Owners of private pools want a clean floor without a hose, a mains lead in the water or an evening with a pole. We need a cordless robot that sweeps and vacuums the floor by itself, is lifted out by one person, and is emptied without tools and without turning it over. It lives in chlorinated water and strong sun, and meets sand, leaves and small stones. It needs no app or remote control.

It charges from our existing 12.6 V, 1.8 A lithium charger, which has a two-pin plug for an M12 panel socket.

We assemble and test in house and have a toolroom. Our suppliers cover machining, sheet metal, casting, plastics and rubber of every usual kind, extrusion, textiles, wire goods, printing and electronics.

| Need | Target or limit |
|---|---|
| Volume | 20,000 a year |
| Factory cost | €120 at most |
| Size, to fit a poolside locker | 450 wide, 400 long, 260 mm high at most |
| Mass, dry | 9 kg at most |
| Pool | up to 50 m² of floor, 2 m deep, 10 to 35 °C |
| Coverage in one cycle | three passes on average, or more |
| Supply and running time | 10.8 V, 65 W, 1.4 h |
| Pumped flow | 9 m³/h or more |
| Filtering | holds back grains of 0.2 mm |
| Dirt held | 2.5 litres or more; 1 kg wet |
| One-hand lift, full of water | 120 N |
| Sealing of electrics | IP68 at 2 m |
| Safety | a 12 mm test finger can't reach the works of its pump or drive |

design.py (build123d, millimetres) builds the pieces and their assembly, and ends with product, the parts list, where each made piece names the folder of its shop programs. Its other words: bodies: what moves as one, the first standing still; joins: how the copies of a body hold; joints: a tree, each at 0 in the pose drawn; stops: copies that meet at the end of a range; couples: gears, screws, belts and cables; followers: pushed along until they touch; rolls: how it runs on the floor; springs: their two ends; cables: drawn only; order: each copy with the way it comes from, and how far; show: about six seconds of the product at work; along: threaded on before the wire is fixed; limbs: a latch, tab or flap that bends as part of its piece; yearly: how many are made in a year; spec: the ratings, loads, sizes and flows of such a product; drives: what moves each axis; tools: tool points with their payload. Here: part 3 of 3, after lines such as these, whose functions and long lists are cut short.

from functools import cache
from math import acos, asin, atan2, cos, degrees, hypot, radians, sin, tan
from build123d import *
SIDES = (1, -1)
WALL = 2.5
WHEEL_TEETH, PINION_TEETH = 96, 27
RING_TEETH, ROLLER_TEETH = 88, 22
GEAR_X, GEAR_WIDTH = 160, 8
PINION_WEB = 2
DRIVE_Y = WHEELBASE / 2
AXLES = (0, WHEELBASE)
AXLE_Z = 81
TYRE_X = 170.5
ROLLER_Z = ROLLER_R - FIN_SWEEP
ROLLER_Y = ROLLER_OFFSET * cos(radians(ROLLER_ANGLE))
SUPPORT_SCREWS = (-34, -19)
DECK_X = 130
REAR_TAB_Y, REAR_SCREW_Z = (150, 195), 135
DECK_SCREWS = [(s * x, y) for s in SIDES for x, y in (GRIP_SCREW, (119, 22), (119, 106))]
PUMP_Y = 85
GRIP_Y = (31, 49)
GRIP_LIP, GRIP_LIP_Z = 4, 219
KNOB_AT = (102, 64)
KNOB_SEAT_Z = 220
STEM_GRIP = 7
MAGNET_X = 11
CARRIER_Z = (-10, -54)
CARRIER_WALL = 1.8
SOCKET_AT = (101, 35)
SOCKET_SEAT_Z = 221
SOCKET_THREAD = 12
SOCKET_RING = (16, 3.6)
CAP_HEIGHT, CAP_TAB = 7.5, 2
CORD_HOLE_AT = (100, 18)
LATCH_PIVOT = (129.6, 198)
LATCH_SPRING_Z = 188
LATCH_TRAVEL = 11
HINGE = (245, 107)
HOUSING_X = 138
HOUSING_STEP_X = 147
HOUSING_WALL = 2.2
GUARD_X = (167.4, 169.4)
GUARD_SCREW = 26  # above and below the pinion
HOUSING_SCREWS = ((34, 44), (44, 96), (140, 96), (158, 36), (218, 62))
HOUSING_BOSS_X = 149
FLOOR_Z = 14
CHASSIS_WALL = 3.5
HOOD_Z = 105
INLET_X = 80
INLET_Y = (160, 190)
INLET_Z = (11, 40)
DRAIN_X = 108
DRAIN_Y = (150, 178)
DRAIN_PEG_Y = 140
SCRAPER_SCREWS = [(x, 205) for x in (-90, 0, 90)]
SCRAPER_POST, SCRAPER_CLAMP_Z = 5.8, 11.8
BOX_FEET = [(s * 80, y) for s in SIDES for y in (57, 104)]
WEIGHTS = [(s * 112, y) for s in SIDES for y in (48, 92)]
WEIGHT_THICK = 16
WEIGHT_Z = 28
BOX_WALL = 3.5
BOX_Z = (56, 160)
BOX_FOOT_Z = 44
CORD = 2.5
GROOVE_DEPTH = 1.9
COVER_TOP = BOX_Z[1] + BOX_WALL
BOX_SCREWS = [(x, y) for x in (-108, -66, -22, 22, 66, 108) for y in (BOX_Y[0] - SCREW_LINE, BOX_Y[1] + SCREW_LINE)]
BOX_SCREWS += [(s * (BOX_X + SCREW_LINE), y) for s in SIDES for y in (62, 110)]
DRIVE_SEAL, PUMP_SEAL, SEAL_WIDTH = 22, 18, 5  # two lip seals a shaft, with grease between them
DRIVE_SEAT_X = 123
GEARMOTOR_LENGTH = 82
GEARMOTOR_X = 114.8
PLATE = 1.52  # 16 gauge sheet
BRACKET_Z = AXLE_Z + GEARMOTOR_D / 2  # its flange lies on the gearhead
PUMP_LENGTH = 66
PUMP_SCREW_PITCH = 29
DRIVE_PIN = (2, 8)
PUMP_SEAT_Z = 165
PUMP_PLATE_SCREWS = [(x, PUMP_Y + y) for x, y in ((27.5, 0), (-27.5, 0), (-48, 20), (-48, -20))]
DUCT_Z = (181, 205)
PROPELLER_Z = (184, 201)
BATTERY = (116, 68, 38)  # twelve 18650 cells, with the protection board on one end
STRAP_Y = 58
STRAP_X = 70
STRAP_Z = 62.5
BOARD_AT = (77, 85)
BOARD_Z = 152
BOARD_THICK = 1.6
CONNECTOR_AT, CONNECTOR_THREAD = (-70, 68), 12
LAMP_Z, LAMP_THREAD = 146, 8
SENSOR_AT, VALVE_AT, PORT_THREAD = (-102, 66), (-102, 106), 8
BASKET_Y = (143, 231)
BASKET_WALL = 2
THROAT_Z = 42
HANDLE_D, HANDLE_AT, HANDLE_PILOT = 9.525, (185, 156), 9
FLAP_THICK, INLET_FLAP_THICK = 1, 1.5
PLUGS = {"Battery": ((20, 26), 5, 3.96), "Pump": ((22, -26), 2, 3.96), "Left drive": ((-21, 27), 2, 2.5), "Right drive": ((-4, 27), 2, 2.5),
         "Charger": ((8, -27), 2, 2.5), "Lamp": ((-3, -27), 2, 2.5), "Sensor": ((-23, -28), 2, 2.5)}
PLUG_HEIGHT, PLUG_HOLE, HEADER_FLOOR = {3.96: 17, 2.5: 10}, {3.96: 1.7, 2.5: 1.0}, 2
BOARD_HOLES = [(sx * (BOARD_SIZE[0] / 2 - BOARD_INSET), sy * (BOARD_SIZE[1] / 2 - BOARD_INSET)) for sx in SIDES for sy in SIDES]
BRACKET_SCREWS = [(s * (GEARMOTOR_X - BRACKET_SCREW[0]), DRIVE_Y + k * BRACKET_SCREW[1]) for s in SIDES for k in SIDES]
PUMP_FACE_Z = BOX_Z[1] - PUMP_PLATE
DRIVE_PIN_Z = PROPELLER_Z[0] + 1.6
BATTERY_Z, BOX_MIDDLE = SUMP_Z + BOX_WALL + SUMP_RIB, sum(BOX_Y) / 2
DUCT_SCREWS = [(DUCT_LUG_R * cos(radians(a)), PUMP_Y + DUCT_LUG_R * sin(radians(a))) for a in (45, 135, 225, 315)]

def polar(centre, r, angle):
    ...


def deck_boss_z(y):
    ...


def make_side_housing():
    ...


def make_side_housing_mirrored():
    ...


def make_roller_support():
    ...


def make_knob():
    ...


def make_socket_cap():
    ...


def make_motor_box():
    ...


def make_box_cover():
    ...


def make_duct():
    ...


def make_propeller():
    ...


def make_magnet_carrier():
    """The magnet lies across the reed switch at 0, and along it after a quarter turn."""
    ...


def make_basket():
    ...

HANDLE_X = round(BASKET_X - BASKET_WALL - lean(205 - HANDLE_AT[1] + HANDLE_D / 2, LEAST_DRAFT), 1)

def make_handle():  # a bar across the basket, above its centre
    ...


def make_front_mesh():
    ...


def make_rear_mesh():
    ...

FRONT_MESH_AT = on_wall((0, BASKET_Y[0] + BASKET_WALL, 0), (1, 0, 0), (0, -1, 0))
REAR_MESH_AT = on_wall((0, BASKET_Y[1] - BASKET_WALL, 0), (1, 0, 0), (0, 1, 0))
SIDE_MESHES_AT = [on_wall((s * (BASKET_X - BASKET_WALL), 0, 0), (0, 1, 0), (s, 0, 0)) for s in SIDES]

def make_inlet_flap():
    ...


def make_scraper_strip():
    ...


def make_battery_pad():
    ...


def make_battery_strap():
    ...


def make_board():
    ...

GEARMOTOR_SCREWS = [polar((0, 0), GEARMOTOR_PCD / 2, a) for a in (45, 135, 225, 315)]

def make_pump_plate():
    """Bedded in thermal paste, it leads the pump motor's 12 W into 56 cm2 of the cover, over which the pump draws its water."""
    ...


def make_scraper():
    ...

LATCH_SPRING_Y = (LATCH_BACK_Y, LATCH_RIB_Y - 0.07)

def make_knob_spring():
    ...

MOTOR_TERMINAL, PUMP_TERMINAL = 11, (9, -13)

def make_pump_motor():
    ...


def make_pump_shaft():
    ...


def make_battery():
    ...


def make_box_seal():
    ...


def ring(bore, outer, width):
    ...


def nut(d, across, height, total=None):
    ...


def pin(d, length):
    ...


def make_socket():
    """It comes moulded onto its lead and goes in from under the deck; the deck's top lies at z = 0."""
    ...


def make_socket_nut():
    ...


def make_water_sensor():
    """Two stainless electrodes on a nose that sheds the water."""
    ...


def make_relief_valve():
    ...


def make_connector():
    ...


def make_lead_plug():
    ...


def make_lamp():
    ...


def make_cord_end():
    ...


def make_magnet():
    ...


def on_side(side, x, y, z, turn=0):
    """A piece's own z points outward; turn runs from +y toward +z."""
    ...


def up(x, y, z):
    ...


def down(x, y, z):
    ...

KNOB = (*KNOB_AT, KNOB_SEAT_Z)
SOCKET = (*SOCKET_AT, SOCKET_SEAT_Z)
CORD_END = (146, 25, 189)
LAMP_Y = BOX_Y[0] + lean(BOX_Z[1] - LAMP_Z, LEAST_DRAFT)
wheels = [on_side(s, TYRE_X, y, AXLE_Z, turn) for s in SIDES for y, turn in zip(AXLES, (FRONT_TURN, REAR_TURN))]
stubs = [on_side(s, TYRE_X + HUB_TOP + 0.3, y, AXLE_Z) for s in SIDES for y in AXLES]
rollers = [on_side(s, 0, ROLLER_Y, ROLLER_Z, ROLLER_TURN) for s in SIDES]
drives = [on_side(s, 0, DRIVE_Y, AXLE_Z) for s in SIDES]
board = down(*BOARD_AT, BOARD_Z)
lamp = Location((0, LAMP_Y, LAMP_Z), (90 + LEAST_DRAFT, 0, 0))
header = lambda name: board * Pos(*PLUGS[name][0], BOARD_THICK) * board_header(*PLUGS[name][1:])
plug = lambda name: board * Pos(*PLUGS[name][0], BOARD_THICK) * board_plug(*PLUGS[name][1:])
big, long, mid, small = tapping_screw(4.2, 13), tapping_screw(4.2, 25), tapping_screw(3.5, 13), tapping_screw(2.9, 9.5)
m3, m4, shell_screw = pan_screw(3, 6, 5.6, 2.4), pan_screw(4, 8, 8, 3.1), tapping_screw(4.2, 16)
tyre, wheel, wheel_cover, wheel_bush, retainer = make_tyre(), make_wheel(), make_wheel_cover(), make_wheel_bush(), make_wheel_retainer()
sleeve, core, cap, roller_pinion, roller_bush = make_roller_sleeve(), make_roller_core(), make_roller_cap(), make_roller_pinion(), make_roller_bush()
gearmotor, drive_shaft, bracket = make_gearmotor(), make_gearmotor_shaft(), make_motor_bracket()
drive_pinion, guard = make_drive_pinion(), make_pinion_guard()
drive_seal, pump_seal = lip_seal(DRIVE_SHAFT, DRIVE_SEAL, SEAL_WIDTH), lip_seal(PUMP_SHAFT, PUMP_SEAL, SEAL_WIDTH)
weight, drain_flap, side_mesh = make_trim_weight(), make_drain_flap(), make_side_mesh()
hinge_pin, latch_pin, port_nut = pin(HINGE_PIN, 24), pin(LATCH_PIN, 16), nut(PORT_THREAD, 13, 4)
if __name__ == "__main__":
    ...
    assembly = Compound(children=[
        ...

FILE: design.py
        *[on_side(s, DECK_X - 6.5, *HINGE) * hinge_pin for s in SIDES],  # Hinge pin
        Location(KNOB) * make_knob(),  # Switch knob-1
        Location(KNOB) * make_magnet_carrier(),  # Magnet carrier-1
        Location(KNOB) * Pos(0, 0, CARRIER_Z[0]) * make_knob_spring(),  # Knob spring-1
        Location(KNOB) * Pos(MAGNET_X, 0, CARRIER_Z[1] + CARRIER_WALL) * make_magnet(),  # Switch magnet-1
        down(*KNOB_AT, KNOB_SEAT_Z + CARRIER_Z[0] - STEM_GRIP - 2) * small,  # Knob screw-1
        Location(SOCKET) * make_socket(),  # Charging socket-1
        Location(SOCKET) * make_socket_nut(),  # Socket nut-1
        Location(SOCKET, (0, 0, 10)) * make_socket_cap(),  # Socket cap-1
        Location(CORD_END) * make_cord_end(),  # Cord end-1
        Location() * make_side_housing(),  # Left housing-1
        Location() * make_side_housing_mirrored(),  # Right housing-1
        *[p * tyre for p in wheels],  # Tyre
        *[p * wheel for p in wheels],  # Wheel
        *[p * wheel_bush for p in wheels],  # Wheel bush
        *[p * wheel_cover for p in wheels],  # Wheel cover
        *[p * retainer for p in stubs],  # Wheel retainer
        *[p * Pos(0, 0, WALL) * big for p in stubs],  # Wheel screw
        Location() * make_roller_support(),  # Roller support-1
        *[p * sleeve for p in rollers],  # Roller sleeve
        *[p * core for p in rollers],  # Roller core
        *[p * cap for p in rollers],  # Roller cap
        *[p * roller_pinion for p in rollers],  # Roller pinion
        *[p * Pos(0, 0, GEAR_X + PINION_WEB) * big for p in rollers],  # Roller screw
        *[on_side(-s, -HOUSING_X, ROLLER_Y, ROLLER_Z) * roller_bush for s in SIDES],  # Roller bush
        Location() * make_motor_box(),  # Motor box-1
        up(0, BOX_MIDDLE, BOX_Z[1] - GROOVE_DEPTH + CORD / 2) * make_box_seal(),  # Box O-ring-1
        Location() * make_box_cover(),  # Box cover-1
        *[p * Pos(0, 0, GEARMOTOR_X) * gearmotor for p in drives],  # Gearmotor
        *[p * Pos(0, 0, GEARMOTOR_X) * drive_shaft for p in drives],  # Gearmotor shaft
        *[Location((s * GEARMOTOR_X, DRIVE_Y, BRACKET_Z + PLATE), (180, 0, 90 - 90 * s)) * bracket for s in SIDES],  # Motor bracket
        *[p * Pos(x, y, GEARMOTOR_X + PLATE) * m3 for p in drives for x, y in GEARMOTOR_SCREWS],  # Gearmotor screw
        *[p * Pos(0, 0, DRIVE_SEAT_X + k * SEAL_WIDTH) * drive_seal for p in drives for k in range(2)],  # Drive seal
        *[p * drive_pinion for p in drives],  # Drive pinion
        *[p * Pos(0, 0, GEAR_X + PINION_WEB) * m4 for p in drives],  # Pinion screw
        *[p * Pos(0, 0, GUARD_X[0]) * guard for p in drives],  # Pinion guard
        *[p * Pos(0, k * GUARD_SCREW, GUARD_X[1]) * small for p in drives for k in SIDES],  # Guard screw
        up(0, PUMP_Y, PUMP_FACE_Z) * make_pump_motor(),  # Pump motor-1
        up(0, PUMP_Y, PUMP_FACE_Z) * make_pump_shaft(),  # Pump shaft-1
        up(0, PUMP_Y, PUMP_FACE_Z) * make_pump_plate(),  # Pump plate-1
        *[up(0, PUMP_Y + s * PUMP_SCREW_PITCH / 2, BOX_Z[1]) * m4 for s in SIDES],  # Pump screw
        *[up(0, PUMP_Y, PUMP_SEAT_Z + k * SEAL_WIDTH) * pump_seal for k in range(2)],  # Pump seal
        Location((0, PUMP_Y + DRIVE_PIN[1] / 2, DRIVE_PIN_Z), (90, 0, 0)) * pin(*DRIVE_PIN),  # Propeller pin-1
        up(0, PUMP_Y, PROPELLER_Z[0]) * make_propeller(),  # Propeller-1
        up(0, PUMP_Y, PROPELLER_Z[1]) * ring(4.3, 9, 0.8),  # Propeller washer-1
        up(0, PUMP_Y, PROPELLER_Z[1] + 0.8) * nut(4, 7, 3.2, 5),  # Propeller nut-1
        up(0, PUMP_Y, DUCT_Z[0]) * make_duct(),  # Duct-1
        up(0, BOX_MIDDLE, BATTERY_Z) * make_battery(),  # Battery-1
        up(0, STRAP_Y, STRAP_Z - 2) * make_battery_pad(),  # Battery pad-1
        up(0, STRAP_Y, STRAP_Z) * make_battery_strap(),  # Battery strap-1
        board * make_board(),  # Main board-1
        header("Battery"),  # Battery header-1
        plug("Battery"),  # Battery plug-1
        header("Pump"),  # Pump header-1
        plug("Pump"),  # Pump plug-1
        header("Left drive"),  # Left drive header-1
        plug("Left drive"),  # Left drive plug-1
        header("Right drive"),  # Right drive header-1
        plug("Right drive"),  # Right drive plug-1
        header("Charger"),  # Charger header-1
        plug("Charger"),  # Charger plug-1
        header("Lamp"),  # Lamp header-1

        plug("Lamp"),  # Lamp plug-1
        header("Sensor"),  # Sensor header-1
        plug("Sensor"),  # Sensor plug-1
        up(*CONNECTOR_AT, COVER_TOP) * make_connector(),  # Box connector-1
        down(*CONNECTOR_AT, BOX_Z[1]) * nut(CONNECTOR_THREAD, 18, 6),  # Connector nut-1
        up(*CONNECTOR_AT, COVER_TOP) * make_lead_plug(),  # Lead plug-1
        up(*SENSOR_AT, COVER_TOP) * make_water_sensor(),  # Water sensor-1
        up(*VALVE_AT, COVER_TOP) * make_relief_valve(),  # Relief valve-1
        *[down(*at, BOX_Z[1]) * port_nut for at in (SENSOR_AT, VALVE_AT)],  # Port nut
        lamp * make_lamp(),  # Status lamp-1
        lamp * down(0, 0, -BOX_WALL) * nut(LAMP_THREAD, 13, 4),  # Lamp nut-1
        Location() * make_basket(),  # Basket-1
        FRONT_MESH_AT * make_front_mesh(),  # Front mesh-1
        REAR_MESH_AT * make_rear_mesh(),  # Rear mesh-1
        *[at * side_mesh for at in SIDE_MESHES_AT],  # Side mesh
        on_side(1, 0, *HANDLE_AT) * make_handle(),  # Basket handle-1
        *[on_side(s, HANDLE_X + BASKET_WALL + 0.1, *HANDLE_AT) * small for s in SIDES],  # Handle screw
        up(0, 0, THROAT_Z) * make_inlet_flap(),  # Inlet flap-1
        *[up(s * DRAIN_X, 0, FLOOR_Z - FLAP_THICK) * drain_flap for s in SIDES],  # Drain flap
        Location() * make_scraper(),  # Scraper-1
        up(*SCRAPER_SCREWS[1], SCRAPER_CLAMP_Z - PLATE) * make_scraper_strip(),  # Scraper strip-1
        *[up(x, y, WEIGHT_Z) * weight for x, y in WEIGHTS],  # Trim weight
        *[up(x, y, WEIGHT_Z + WEIGHT_THICK) * long for x, y in WEIGHTS],  # Weight screw
        *[down(x, y, SCRAPER_CLAMP_Z - PLATE) * small for x, y in SCRAPER_SCREWS],  # Scraper screw
        *[up(0, y, HOOD_Z + CHASSIS_WALL) * big for y in SUPPORT_SCREWS],  # Support screw
        *[down(x, y, BOX_FOOT_Z - WALL) * big for x, y in BOX_FEET],  # Box screw
        *[up(x, y, COVER_TOP) * mid for x, y in BOX_SCREWS],  # Cover screw
        *[up(x, y, DUCT_Z[0] + WALL) * mid for x, y in DUCT_SCREWS],  # Duct screw
        *[up(x, y, BRACKET_Z + PLATE) * small for x, y in BRACKET_SCREWS],  # Bracket screw
        *[up(s * STRAP_X, STRAP_Y, STRAP_Z + PLATE) * small for s in SIDES],  # Strap screw
        *[down(x, y, PUMP_FACE_Z) * small for x, y in PUMP_PLATE_SCREWS],  # Plate screw
        *[board * Pos(x, y, BOARD_THICK) * small for x, y in BOARD_HOLES],  # Board screw
        *[on_side(s, HOUSING_BOSS_X + WALL, y, z) * big for s in SIDES for y, z in HOUSING_SCREWS],  # Housing screw
        *[on_side(s, HOUSING_STEP_X + HOUSING_WALL, y, REAR_SCREW_Z) * shell_screw for s in SIDES for y in REAR_TAB_Y],  # Shell screw
        *[down(x, y, deck_boss_z(y) - WALL) * big for x, y in DECK_SCREWS],  # Deck screw
    ])


def copies(name, count, first=1):
    return [f"{name}-{k}" for k in range(first, first + count)]


def moulded(folder, material, finish, **more):
    return {"folder": folder, "material": material, "finish": finish, **more}


def stainless(name):
    return {"bought": name, "material": "stainless steel 316", "finish": "stainless steel"}


def thread(male, d, pitch, z0, z1, at=(0, 0)):
    return {"male": male, "d": d, "pitch": pitch, "from": [*at, z0], "to": [*at, z1]}


def put(names, way=None, travel=40, **more):
    return {"put": [names] if isinstance(names, str) else names, **({"from": way, "travel": travel} if way else {}), **more}


def wire(d, colour, *stations):
    return {"d": d, "finish": f"{colour} plastic", "through": [["frame", list(point), list(way)] for point, way in stations]}


def plug_pin(name, k):
    (x, y), pins, pitch = PLUGS[name]
    return BOARD_AT[0] - x - (k - (pins - 1) / 2) * pitch, BOARD_AT[1] + y, BOARD_Z - BOARD_THICK - PLUG_HEIGHT[pitch]


BLUE, GREY, BLACK, WHITE = "#1e9be9 plastic", "#d3d3c8 plastic", "black plastic", "white plastic"
UP, DOWN, FORE, AFT, LEFT, RIGHT = [0, 0, 1], [0, 0, -1], [0, -1, 0], [0, 1, 0], [1, 0, 0], [-1, 0, 0]
NAMES = {1: "left", -1: "right"}
GEARMOTOR = "geared DC motor 36 mm, 10.8 V 9 W, 71:1, 77 rpm, 0.6 N m, two ball bearings, 8 mm polished stainless shaft with two flats"
PUMP_MOTOR = "DC motor 775, 10.8 V 47 W, 2800 rpm, 0.12 N m, two ball bearings, 5 mm polished stainless shaft with cross hole"
WHEEL_SPEED = 77 * 6 * PINION_TEETH / WHEEL_TEETH  # degrees a second: 11 m/min
LID_OPEN, FLAP_ROOT, DRAIN_ROOT = -105, INLET_Y[0] + 4, DRAIN_PEG_Y + 4

MESHES = ["Front mesh-1", "Rear mesh-1", *copies("Side mesh", 2)]
bodies = {"frame": [], "propeller": ["Propeller-1", "Propeller pin-1", "Propeller washer-1", "Propeller nut-1", "Pump shaft-1"],
          "lid": ["Lid-1", "Lid gasket-1", *copies("Latch pin", 2), "Latch spring-1"], "latch": ["Latch-1"], "hook": ["Latch hook-1"],
          "switch": ["Switch knob-1", "Magnet carrier-1", "Switch magnet-1", "Knob screw-1"],
          "basket": ["Basket-1", *MESHES, "Inlet flap-1", "Basket handle-1", *copies("Handle screw", 2)]}
# Window and grip floor are welded ultrasonically; the magnet is potted in epoxy; double-sided tape under the battery helps its strap.
joins = [["Window-1", "Shell-1", "weld"], ["Grip floor-1", "Deck-1", "weld"], ["Shell-1", "Chassis-1", "snap"], ["Lid gasket-1", "Lid-1", "glue"],
         ["Battery-1", "Motor box-1", "glue"],
         ["Latch pin-1", "Lid-1", "press"], ["Latch pin-2", "Lid-1", "press"],
         ["Switch magnet-1", "Magnet carrier-1", "glue"], ["Socket cap-1", "Socket nut-1", "press"], ["Battery pad-1", "Battery strap-1", "glue"],
         *[[seal, "Box cover-1", "press"] for seal in copies("Pump seal", 2)], *[[seal, "Motor box-1", "press"] for seal in copies("Drive seal", 4)],
         ["Propeller pin-1", "Pump shaft-1", "press"],
         ["Inlet flap-1", "Basket-1", "press"], *[[flap, "Chassis-1", "press"] for flap in copies("Drain flap", 2)],
         *[["Basket-1", mesh, "overmould"] for mesh in MESHES],
         *[[f"{name} header-1", "Main board-1", "solder"] for name in PLUGS], *[[f"{name} plug-1", f"{name} header-1", "press"] for name in PLUGS]]
joints = [{"name": "propeller", "type": "hinge", "on": "frame", "moves": "propeller", "at": [0, PUMP_Y, PROPELLER_Z[0]], "axis": DOWN},
          {"name": "lid", "type": "hinge", "on": "frame", "moves": "lid", "at": [0, *HINGE], "axis": LEFT, "range": [LID_OPEN, 0],
           "after": {"latch": LATCH_TRAVEL}, "holds_by": "hand"},
          {"name": "latch", "type": "hinge", "on": "lid", "moves": "latch", "at": [0, *LATCH_PIVOT], "axis": LEFT, "range": [0, LATCH_TRAVEL]},
          {"name": "hook", "type": "hinge", "on": "lid", "moves": "hook", "at": [0, *LATCH_PIVOT], "axis": LEFT, "range": [0, LATCH_TRAVEL]},
          {"name": "switch", "type": "hinge", "on": "frame", "moves": "switch", "at": list(KNOB), "axis": UP, "range": [0, 90],
           "holds_by": ["Switch knob-1", "Deck-1"]},
          {"name": "basket", "type": "slide", "on": "frame", "moves": "basket", "at": [0, sum(INLET_Y) / 2, INLET_Z[1]], "axis": UP, "range": [0, 200],
           "comes_out": True, "holds_by": "hand", "after": {"latch": LATCH_TRAVEL, "lid": LID_OPEN}}]
couples, drives, side_steps, wheel_steps, motor_steps, motor_groups = [], [], [], [], [], []
for n, s in enumerate(SIDES, 1):
    side, out, housing = NAMES[s], [s, 0, 0], f"{NAMES[s].title()} housing-1"
    front, rear, pinion, roller = (f"{side} {part}" for part in ("front wheel", "rear wheel", "pinion", "roller"))
    bodies[pinion] = [f"{name}-{n}" for name in ("Drive pinion", "Pinion screw", "Gearmotor shaft")]
    bodies[roller] = [f"Roller {name}-{n}" for name in ("sleeve", "core", "cap", "pinion", "screw")]
    joins += [[f"{a}-{n}", b, "press"] for a, b in (("Roller sleeve", f"Roller core-{n}"), ("Roller cap", f"Roller core-{n}"), ("Roller bush", housing),
                                                    ("Hinge pin", housing))]
    joints += [{"name": name, "type": "hinge", "on": "frame", "moves": name, "at": [s * x, y, z], "axis": LEFT}
               for name, x, y, z in ((front, TYRE_X, AXLES[0], AXLE_Z), (rear, TYRE_X, AXLES[1], AXLE_Z), (pinion, GEAR_X, DRIVE_Y, AXLE_Z),
                                     (roller, HOUSING_X, ROLLER_Y, ROLLER_Z))]
    couples += [{"follows": pinion, "drive": front, "ratio": -WHEEL_TEETH / PINION_TEETH, "between": [f"Drive pinion-{n}", f"Wheel-{2 * n - 1}"]},
                {"follows": rear, "drive": pinion, "ratio": -PINION_TEETH / WHEEL_TEETH, "between": [f"Wheel-{2 * n}", f"Drive pinion-{n}"]},
                {"follows": roller, "drive": front, "ratio": RING_TEETH / ROLLER_TEETH, "between": [f"Roller pinion-{n}", f"Wheel-{2 * n - 1}"]}]
    drives.append({"joint": front, "by": [f"Gearmotor-{n}", f"Gearmotor shaft-{n}"], "rated": 2.0, "peak": 5.0, "speed": round(WHEEL_SPEED)})
    motor_groups.append({"group": f"{side} drive", "steps": [put([f"Gearmotor-{n}", f"Gearmotor shaft-{n}"]), put(f"Motor bracket-{n}", out, 80),
                                                             put(copies("Gearmotor screw", 4, 4 * n - 3), out)]})
    motor_steps += [put(f"@{side} drive", path=[[-s * 4.5, 0, 0], [0, 0, 0.5], [-s * 43, 0, 0], [0, 0, 120]]), put(copies("Bracket screw", 2, 2 * n - 1), UP, 110),
                    *[put(seal, out, 50) for seal in copies("Drive seal", 2, 2 * n - 1)]]
    side_steps += [{"group": roller, "steps": [put(f"Roller core-{n}"), put(f"Roller sleeve-{n}", [-s, 0, 0], 135), put(f"Roller cap-{n}", [-s, 0, 0])]},
                   put(f"@{roller}", out, 150),
                   {"group": f"{side} housing", "steps": [put(housing), put(f"Roller bush-{n}", [-s, 0, 0])]},
                   put(f"@{side} housing", out, 50), put(copies("Housing screw", 5, 5 * n - 4), out), put([f"Drive pinion-{n}", f"Roller pinion-{n}"], out),
                   put([f"Pinion screw-{n}", f"Roller screw-{n}"], out), put(f"Pinion guard-{n}", out), put(copies("Guard screw", 2, 2 * n - 1), out)]
    for k, name in ((2 * n - 1, front), (2 * n, rear)):
        bodies[name] = [f"{part}-{k}" for part in ("Tyre", "Wheel", "Wheel bush", "Wheel cover")]
        joins += [[f"Tyre-{k}", f"Wheel-{k}", "press"], [f"Wheel bush-{k}", f"Wheel-{k}", "press"], [f"Wheel cover-{k}", f"Wheel-{k}", "snap"]]
        wheel_steps += [{"group": name, "steps": [put(f"Wheel-{k}"), put(f"Wheel bush-{k}", [-s, 0, 0]), put(f"Tyre-{k}", out)]}, put(f"@{name}", out, 50),
                        put(f"Wheel retainer-{k}", out), put(f"Wheel screw-{k}", out), put(f"Wheel cover-{k}", out)]
drives.append({"joint": "propeller", "by": ["Pump motor-1", "Pump shaft-1"], "rated": 0.12, "peak": 0.24, "speed": 2800 * 6})

# Supply: the battery, 10.8 V (12.6 V full), 15 A at most, comes in at J1 on two 10 A pins and two wires AWG 18 a pole, and passes a 15 A fuse.
# Motor rail, 10.8 V, 6 A running and 13 A with all three motors at their limits: behind Q1, which the reed switch (1.5 mT) under the knob's magnet (4 mT)
# turns on, so the knob cuts all three drives.
# Logic rail, 3.3 V, 50 mA: regulator U1, fed through D3 from the motor rail or through D4 from the charger, for the controller U2 and the gyroscope U3.
# Left and right gearmotor, 0.85 A, 2.2 A limit: H-bridges U4 and U5 with 1 W shunts, J3 and J4, two wires AWG 22 each.
# Pump motor, 4.3 A, 8.7 A limit: low-side switch Q2 with shunt and diode, cut each cycle by comparator U6; J2, two wires AWG 18.
# Water sensor, 30 uA: J7, two wires; the motors run only while it is wet. Battery thermistor: J1's middle wire. Status lamp, 5 mA: Q3 and J6.
# Charger, 12.6 V, 1.8 A: deck socket, jacketed lead, box connector, J5, switch Q4, which U2 closes only with the pack between 0 and 45 C, and a diode that
# keeps the socket's pins dead, with the divider R8, R9 to drain its leakage; the cells end at 4.1 V.
# The leads from the box to the board are 220 mm long or more and lie in loops, so that they are plugged in with the cover held 130 mm above the box.
CORD_TOP = (*CORD_END[:2], CORD_END[2] + 21)
BATTERY_TOP, MOTOR_END = BATTERY_Z + BATTERY[2], GEARMOTOR_X - GEARMOTOR_LENGTH - 3
cables = [wire(d, colour, ((2 - 3 * k, 114, BATTERY_TOP), UP), ((-24 - 3 * k, 114, 104 + 2.2 * k), RIGHT), ((-78, 114, 104 + 2.2 * k), RIGHT),
               ((-98, 99, 104 + 2.2 * k), FORE), ((-78, 84, 104 + 2.2 * k), LEFT), ((-40, 100, 117 + 2.2 * k), (1, 0.8, 0.2)), ((0, 111, 117 + 2.2 * k), LEFT),
               ((36, 111, 117 + 2.2 * k), LEFT), (plug_pin("Battery", k), UP))
          for k, (d, colour) in enumerate(((2, "red"), (2, "red"), (1.3, "white"), (2, "black"), (2, "black")))]
for k, colour in enumerate(("red", "black")):
    s = 1 - 2 * k
    cables += [
        wire(2, colour, (plug_pin("Pump", k), DOWN), ((44 - 4 * k, 60, 96), (-0.4, 0, -1)), ((20, 60 - 3 * k, 78), RIGHT),
             ((s * PUMP_TERMINAL[0], PUMP_Y + PUMP_TERMINAL[1] - 0.3, PUMP_FACE_Z - PUMP_LENGTH - 4), (0, 1, 0.3))),
        wire(1.5, colour, (plug_pin("Left drive", k), DOWN), ((104, 96, 112 + 2 * k), FORE), ((104, 62, 106 + 2 * k), (0, -1, -0.6)), ((96, 54, 80 + 2 * k), (-0.6, 0, -1)),
             ((72, 56, 76 + 2 * k), (-1, 0, 0.6)), ((66, 66, 104 + 2 * k), (0, 0.8, 1)), ((52, DRIVE_Y + s * MOTOR_TERMINAL, 108), RIGHT),
             ((MOTOR_END, DRIVE_Y + s * MOTOR_TERMINAL, AXLE_Z + 1.5), DOWN)),
        wire(1.5, colour, (plug_pin("Right drive", k), DOWN), ((62, 118.5, 124 + 2 * k), RIGHT), ((0, 118, 130 + 2 * k), RIGHT), ((-66, 114, 130 + 2 * k), RIGHT),
             ((-84, 96, 130 + 2 * k), FORE), ((-66, 76, 128 + 2 * k), LEFT), ((-34, 76 + 2 * k, 112), (0.4, 0.3, -1)),
             ((-MOTOR_END, DRIVE_Y - s * MOTOR_TERMINAL, AXLE_Z + 1.5), DOWN)),
        wire(1.5, colour, (plug_pin("Charger", k), DOWN), ((35, 55, 112 + 3 * k), RIGHT), ((-40, 57, 112 + 3 * k), RIGHT),
             ((CONNECTOR_AT[0] + 2 * s, CONNECTOR_AT[1], COVER_TOP - 12), UP)),
        wire(1.2, colour, (plug_pin("Sensor", k), DOWN), ((70, 51, 119 + 2 * k), RIGHT), ((-76, 52, 119 + 2 * k), RIGHT),
             ((SENSOR_AT[0] + 1.5 * s, SENSOR_AT[1], COVER_TOP - 12), UP)),
        wire(1.2, colour, (plug_pin("Lamp", k), DOWN), ((56, 54, 126 + 2 * k), RIGHT), ((-60, 55, 126 + 2 * k), RIGHT), ((-68, 56, 133 + 2 * k), UP),
             ((-58, 57, 139 + 2 * k), LEFT), ((-16, 60, 141 + 2 * k), LEFT), ((1.5 * s, LAMP_Y + 12, LAMP_Z), (0.6, -0.6, 0.3)))]
cables += [
    wire(4.5, "black", ((*SOCKET_AT, SOCKET_SEAT_Z - 24), DOWN), ((78, 24, 178), RIGHT), ((-70, 18, 180), RIGHT), ((-96, 42, 196), (0, 1, 0.5)),
         ((-80, 66, 204), (1, 0.4, 0)), ((*CONNECTOR_AT, COVER_TOP + 23), DOWN)),
    wire(1.2, "black", ((*polar(SOCKET_AT, 14, 10), SOCKET_SEAT_Z + CAP_HEIGHT), (0.6, 0, 1)), ((131, 33, 229), (1, -0.3, -0.4)),
         (CORD_TOP, DOWN)),
    wire(1.2, "black", ((*CORD_HOLE_AT, 225), UP), ((108, 18, 231), LEFT), ((134, 21, 227), (1, 0.2, -0.5)),
         (CORD_TOP, DOWN))]

product = {
    "name": "Cordless pool floor cleaner",
    "yearly": 20000,
    "pieces": {
        "Shell": moulded("shell", "ASA", BLUE),
        "Deck": moulded("deck", "ASA", GREY),
        "Grip floor": moulded("grip_floor", "ASA", GREY),
        "Lid": moulded("lid", "ASA", GREY),
        "Latch": moulded("latch", "ASA", BLUE),
        "Latch hook": moulded("latch_hook", "acetal (POM)", BLACK),
        "Window": moulded("window", "PC", "#26272b plastic"),
        "Switch knob": moulded("knob", "acetal (POM)", BLACK),
        "Magnet carrier": moulded("magnet_carrier", "ABS", WHITE),
        "Socket cap": moulded("socket_cap", "rubber EPDM", "black rubber"),
        "Chassis": moulded("chassis", "ABS", GREY),
        "Left housing": moulded("left_housing", "ABS", GREY),
        "Right housing": moulded("right_housing", "ABS", GREY),
        "Tyre": moulded("tyre", "rubber EPDM", "black rubber"),
        "Wheel": moulded("wheel", "acetal (POM)", GREY),
        "Wheel cover": moulded("wheel_cover", "ASA", GREY),
        "Wheel bush": moulded("wheel_bush", "acetal (POM)", WHITE),
        "Wheel retainer": moulded("wheel_retainer", "ABS", GREY),
        "Drive pinion": moulded("drive_pinion", "acetal (POM)", WHITE),  # nylon would swell in the water and bind
        "Pinion guard": moulded("pinion_guard", "ABS", GREY),
        "Roller sleeve": moulded("roller_sleeve", "rubber EPDM", "black rubber"),
        "Roller core": moulded("roller_core", "ABS", GREY),
        "Roller cap": moulded("roller_cap", "ABS", GREY),
        "Roller pinion": moulded("roller_pinion", "acetal (POM)", WHITE),
        "Roller bush": moulded("roller_bush", "acetal (POM)", GREY),
        "Roller support": moulded("roller_support", "acetal (POM)", GREY),
        "Motor box": moulded("motor_box", "PBT-GF30", BLACK),
        "Box cover": moulded("box_cover", "PBT-GF30", BLACK),
        "Duct": moulded("duct", "ABS", GREY),
        "Propeller": moulded("propeller", "PA6-GF30", GREY),
        "Basket": moulded("basket", "PP", WHITE),
        "Basket handle": {"folder": "basket_handle", "material": "acetal (POM)", "finish": WHITE},
        "Scraper": moulded("scraper", "rubber EPDM", "black rubber"),
        "Scraper strip": {"folder": "scraper_strip", "material": "stainless steel 316", "finish": "stainless steel"},
        "Front mesh": {"folder": "front_mesh", "material": "fabric", "finish": "white fabric"},
        "Rear mesh": {"folder": "rear_mesh", "material": "fabric", "finish": "white fabric"},
        "Side mesh": {"folder": "side_mesh", "material": "fabric", "finish": "white fabric"},
        "Inlet flap": {"folder": "inlet_flap", "material": "silicone", "finish": "black rubber"},
        "Drain flap": {"folder": "drain_flap", "material": "silicone", "finish": "black rubber"},
        "Battery pad": {"folder": "battery_pad", "material": "foam", "finish": "black foam"},
        "Battery strap": {"folder": "battery_strap", "material": "galvanised steel DX51D", "finish": "zinc steel"},
        "Motor bracket": {"folder": "motor_bracket", "material": "galvanised steel DX51D", "finish": "zinc steel"},
        "Pump plate": {"folder": "pump_plate", "material": "aluminium 5052-H32", "finish": "aluminium"},
        "Trim weight": {"folder": "trim_weight", "material": "stainless steel 316", "finish": "stainless steel"},
        "Knob spring": {"folder": "knob_spring", "material": "stainless steel 304", "finish": "stainless steel"},
        "Latch spring": {"folder": "latch_spring", "material": "stainless steel 304", "finish": "stainless steel"},
        "Main board": {"folder": "main_board", "material": "FR4", "finish": "green"},
        "Gearmotor": {"bought": GEARMOTOR, "finish": "zinc steel", "grams": 380, "threads": [thread(False, 3, 0.5, 0, -7, at) for at in GEARMOTOR_SCREWS]},
        "Gearmotor shaft": {"bought": GEARMOTOR, "material": "stainless steel 316", "finish": "stainless steel", "grams": 22,
                            "threads": [thread(False, 4, 0.7, GEAR_X - GEARMOTOR_X, GEAR_X - GEARMOTOR_X - 9)]},
        "Pump motor": {"bought": PUMP_MOTOR, "finish": "zinc steel", "grams": 350,
                       "threads": [thread(False, 4, 0.7, 0, -8, (0, s * PUMP_SCREW_PITCH / 2)) for s in SIDES]},
        "Pump shaft": {"bought": PUMP_MOTOR, "material": "stainless steel 316", "finish": "stainless steel", "grams": 10,
                       "threads": [thread(True, 4, 0.7, PROPELLER_Z[1] - PUMP_FACE_Z, PROPELLER_Z[1] - PUMP_FACE_Z + 7.5)]},
        "Battery": {"bought": "lithium-ion battery pack 3S4P 18650, 10.8 V 12 Ah, 15 A, with protection board and thermistor", "finish": "blue plastic",
                    "grams": 600},
        "Drive seal": {"bought": "radial lip seal 8 x 22 x 5, stainless spring", "material": "rubber NBR", "finish": "black rubber"},
        "Pump seal": {"bought": "radial lip seal 5 x 18 x 5, stainless spring", "material": "rubber NBR", "finish": "black rubber"},
        "Box O-ring": {"bought": "O-ring 200 x 2.5", "material": "silicone", "finish": "red rubber"},
        "Lid gasket": {"bought": "self-adhesive soft foam strip 10 x 6, 4 kPa at 30% squeeze", "material": "foam", "finish": "black foam"},
        "Charging socket": {"bought": "sealed two-pin charging socket M12, rear-mounted, IP68, 3 A, with gasket and moulded-on lead", "material": "PA6",
                            "finish": BLACK, "grams": 6, "threads": [thread(True, SOCKET_THREAD, 1, SOCKET_RING[1], -WALL)]},
        "Socket nut": {"bought": "slotted ring nut M12 x 1 for a panel socket", "material": "PA6", "finish": BLACK, "grams": 0.4,
                       "threads": [thread(False, SOCKET_THREAD, 1, 0, SOCKET_RING[1])]},
        "Water sensor": {"bought": "sealed two-electrode water sensor M8, IP68, with gasket", "material": "PA6", "finish": BLACK, "grams": 3,
                         "threads": [thread(True, PORT_THREAD, 0.75, 0, -12)]},
        "Relief valve": {"bought": "pressure relief valve M8, IP68, opens outward at 0.5 bar, with gasket", "material": "PA6", "finish": BLACK, "grams": 2,
                         "threads": [thread(True, PORT_THREAD, 0.75, 0, -10)]},
        "Box connector": {"bought": "sealed two-pin panel connector M12, IP68, 3 A, with gasket", "material": "PA6", "finish": WHITE, "grams": 6,
                          "threads": [thread(True, CONNECTOR_THREAD, 1, 0, -12), thread(True, 12, 1, 3, 10)]},
        "Lead plug": {"bought": "keyed two-pin cable plug M12 with screw collar, IP68, 3 A", "material": "PA6", "finish": WHITE, "grams": 8,
                      "threads": [thread(False, 12, 1, 3, 10)]},
        "Status lamp": {"bought": "sealed LED indicator M8, IP68, blue, 12 V 5 mA, with gasket", "material": "PC", "finish": "clear", "grams": 3,
                        "threads": [thread(True, LAMP_THREAD, 0.75, 0, -12)]},
        **{f"{name} {part}": {"bought": f"JST {'VH' if pitch > 3 else 'XH'} {pins}-pin keyed {part}, {10 if pitch > 3 else 3} A a pin", "material": "PA6",
                              "finish": WHITE, "grams": 0.5} for name, (_, pins, pitch) in PLUGS.items() for part in ("header", "plug")},
        "Cord end": {"bought": "lanyard cord end", "material": "PP", "finish": BLACK, "grams": 0.5},
        "Switch magnet": {"bought": "neodymium block magnet 20 x 6 x 6, N42, poles at its ends, epoxy-coated", "finish": BLACK, "grams": 5.4},
        "Hinge pin": stainless("grooved pin ISO 8745 4 x 24"),
        "Latch pin": stainless("grooved pin ISO 8745 3 x 16"),
        "Propeller pin": stainless("grooved pin ISO 8742 2 x 8"),
        "Port nut": stainless("ISO4035 M8x0.75"),
        "Connector nut": stainless("ISO4035 M12x1"),
        "Lamp nut": stainless("ISO4035 M8x0.75"),
        "Propeller washer": stainless("ISO7089 M4"),
        "Propeller nut": stainless("ISO10511 M4"),
        # the screws into the motors and their shafts come with a locking patch, which their names leave out
        "Gearmotor screw": stainless("ISO7045 M3x6"),
        "Pinion screw": stainless("ISO7045 M4x8"),
        "Pump screw": stainless("ISO7045 M4x8"),
        "Shell screw": stainless("TAPPING 4.2x16"),
        "Weight screw": stainless("TAPPING 4.2x25"),
        **{f"{name} screw": stainless("TAPPING 4.2x13") for name in ("Wheel", "Roller", "Support", "Box", "Housing", "Deck")},
        **{f"{name} screw": stainless("TAPPING 3.5x13") for name in ("Cover", "Duct")},
        **{f"{name} screw": stainless("TAPPING 2.9x9.5") for name in ("Knob", "Guard", "Scraper", "Bracket", "Strap", "Plate", "Board", "Handle")},
    },
    "bodies": bodies,
    "joins": joins,
    "joints": joints,
    "couples": couples,
    "drives": drives,
    "followers": [{"joint": "hook", "between": ["Latch hook-1", "Latch-1"], "toward": -1}],
    "stops": [*[{"joint": "switch", "at": at, "between": ["Magnet carrier-1", "Deck-1"]} for at in (0, 90)],
              *[{"joint": "latch", "at": at, "between": ["Latch-1", "Lid-1"]} for at in (0, LATCH_TRAVEL)],
              {"joint": "lid", "at": LID_OPEN, "between": ["Lid-1", "Chassis-1"]}],
    "limbs": [{"name": "inlet flap", "of": "Inlet flap-1", "box": [[-INLET_X - 3, FLAP_ROOT, -1], [INLET_X + 3, INLET_Y[1] + 4, 3]],
               "at": [0, FLAP_ROOT, THROAT_Z + INLET_FLAP_THICK / 2], "axis": LEFT, "range": [0, 65]},
              *[{"name": f"{NAMES[s]} drain flap", "of": f"Drain flap-{n}", "box": [[-22, DRAIN_ROOT, -1], [22, DRAIN_Y[1] + 7, 2]],
                 "at": [s * DRAIN_X, DRAIN_ROOT, FLOOR_Z - FLAP_THICK / 2], "axis": RIGHT, "range": [0, 15]} for n, s in enumerate(SIDES, 1)]],
    "springs": [{"copy": "Latch spring-1", "from": ["lid", [0, LATCH_SPRING_Y[1], LATCH_SPRING_Z]], "to": ["hook", [0, LATCH_SPRING_Y[0], LATCH_SPRING_Z]]},
                {"copy": "Knob spring-1", "from": ["frame", [*KNOB_AT, KNOB_SEAT_Z - WALL]], "to": ["switch", [*KNOB_AT, KNOB_SEAT_Z + CARRIER_Z[0]]]}],
    "rolls": {"along": FORE, "wheels": [["left front wheel", "Tyre-1"], ["left rear wheel", "Tyre-2"], ["right front wheel", "Tyre-3"],
                                        ["right rear wheel", "Tyre-4"]]},
    "tools": [{"on": "Basket-1", "at": [0, sum(BASKET_Y) / 2, 90], "payload_kg": 1}],
    "cables": cables,
    "order": [
        put("Chassis-1"), put([*copies("Drain flap", 2), "Scraper-1", "Roller support-1"], DOWN, 110), put("Scraper strip-1", DOWN),
        put(copies("Scraper screw", 3), DOWN), put(copies("Support screw", 2), UP),
        put(copies("Trim weight", 4), UP, 100), put(copies("Weight screw", 4), UP, 100),
        *motor_groups,
        {"group": "pump", "steps": [put(["Pump motor-1", "Pump shaft-1"]), put("Pump plate-1", UP, 70), put(copies("Pump screw", 2), UP)]},
        {"group": "board", "steps": [put("Main board-1"), put([f"{name} header-1" for name in PLUGS], DOWN)]},
        {"group": "strap", "steps": [put("Battery strap-1"), put("Battery pad-1", DOWN)]},
        {"group": "cover", "steps": [put("Box cover-1"), put("Box connector-1", UP), put("Connector nut-1", DOWN),
                                     put(["Water sensor-1", "Relief valve-1"], UP), put(copies("Port nut", 2), DOWN), put("@pump", DOWN, 70),
                                     put(copies("Plate screw", 4), DOWN, 90), put("Pump seal-1", UP, 50), put("Pump seal-2", UP, 50),
                                     put("@board", DOWN, 90), put(copies("Board screw", 4), DOWN), put("Propeller pin-1", AFT, 12),
                                     put("Propeller-1", UP), put("Propeller washer-1", UP), put("Propeller nut-1", UP), put("Duct-1", UP),
                                     put(copies("Duct screw", 4), UP), put([f"{name} plug-1" for name in PLUGS], DOWN)]},
        {"group": "motor box", "steps": [put("Motor box-1"), put("Battery-1", UP, 150), *motor_steps, put("@strap", UP, 110),
                                         put(copies("Strap screw", 2), UP, 110),
                                         put("Status lamp-1", FORE), put("Lamp nut-1", path=[[0, 16, 0], [0, 0, 30]]), put("Box O-ring-1", UP),
                                         put("@cover", UP, 130), put(copies("Cover screw", len(BOX_SCREWS)), UP)]},
        put("@motor box", UP, 120), put(copies("Box screw", 4), DOWN, 50),
        *side_steps,
        {"group": "carrier", "steps": [put("Magnet carrier-1"), put("Switch magnet-1", UP, 50)]},
        {"group": "deck", "steps": [put("Deck-1"), put("Grip floor-1", DOWN), put("Charging socket-1", DOWN), put("Socket nut-1", UP),
                                    put("Switch knob-1", UP), put("Knob spring-1", DOWN), put("@carrier", DOWN), put("Knob screw-1", DOWN, 60),
                                    put("Socket cap-1", UP)]},
        {"group": "shell", "steps": [put("Shell-1"), put("Window-1", AFT, 60), put("@deck", UP, 80), put(copies("Deck screw", len(DECK_SCREWS)), DOWN)]},
        put("Lead plug-1", UP), put("@shell", UP, 130), put(copies("Shell screw", 2), LEFT), put(copies("Shell screw", 2, 3), RIGHT), put("Cord end-1", LEFT),
        {"group": "basket", "steps": [put(MESHES), put("Basket-1", DOWN, 190), put("Inlet flap-1", UP, 170), put("Basket handle-1", UP, 60),
                                      put("Handle screw-1", LEFT), put("Handle screw-2", RIGHT)]},
        put("@basket", UP, 200),
        {"group": "lid", "steps": [put("Lid-1"), put("Lid gasket-1", DOWN, 110), put("Latch spring-1", FORE, 20), put("Latch hook-1", FORE, 20),
                                   put("Latch-1", UP), put("Latch pin-1", LEFT, 18), put("Latch pin-2", RIGHT, 18)]},
        put("@lid", path=[[0, 2.4, -0.5], [0, 3, 14], [0, 0, 120]]), put("Hinge pin-1", LEFT), put("Hinge pin-2", RIGHT),
        *wheel_steps,
    ],
    "show": [{"move": {"switch": 90}, "seconds": 0.5}, {"move": {"roll": 360, "propeller": 7200, "inlet flap": 60}, "seconds": 2, "steady": True},
             {"move": {"roll": 0, "propeller": 14400}, "seconds": 2, "steady": True},
             {"move": {"switch": 0, "inlet flap": 0, "latch": LATCH_TRAVEL}, "seconds": 0.5}, {"move": {"lid": LID_OPEN}, "seconds": 1},
             {"move": {"basket": 150}, "seconds": 1}],
    # The water takes many gaps side by side, 1,700 mm2 at the grille; "bore" is a single one of them
    "spec": {"size": [405, 360, 240], "grams": 8000, "volts": 10.8, "watts": 65, "ip": 68, "run_hours": 1.4,
             "loads": [{"on": "Deck-1", "newtons": 120, "way": UP, "at": [0, GRIP_Y[0] - GRIP_LIP / 2, GRIP_LIP_Z]}],
             "flows": [{"of": "water", "bar": 0.03, "in": [0, sum(INLET_Y) / 2, FLOOR_Z], "out": [13, PUMP_Y + 5, DUCT_Z[1] + 6], "open": {"inlet flap": 60},
                        "bore": 8}]},
}
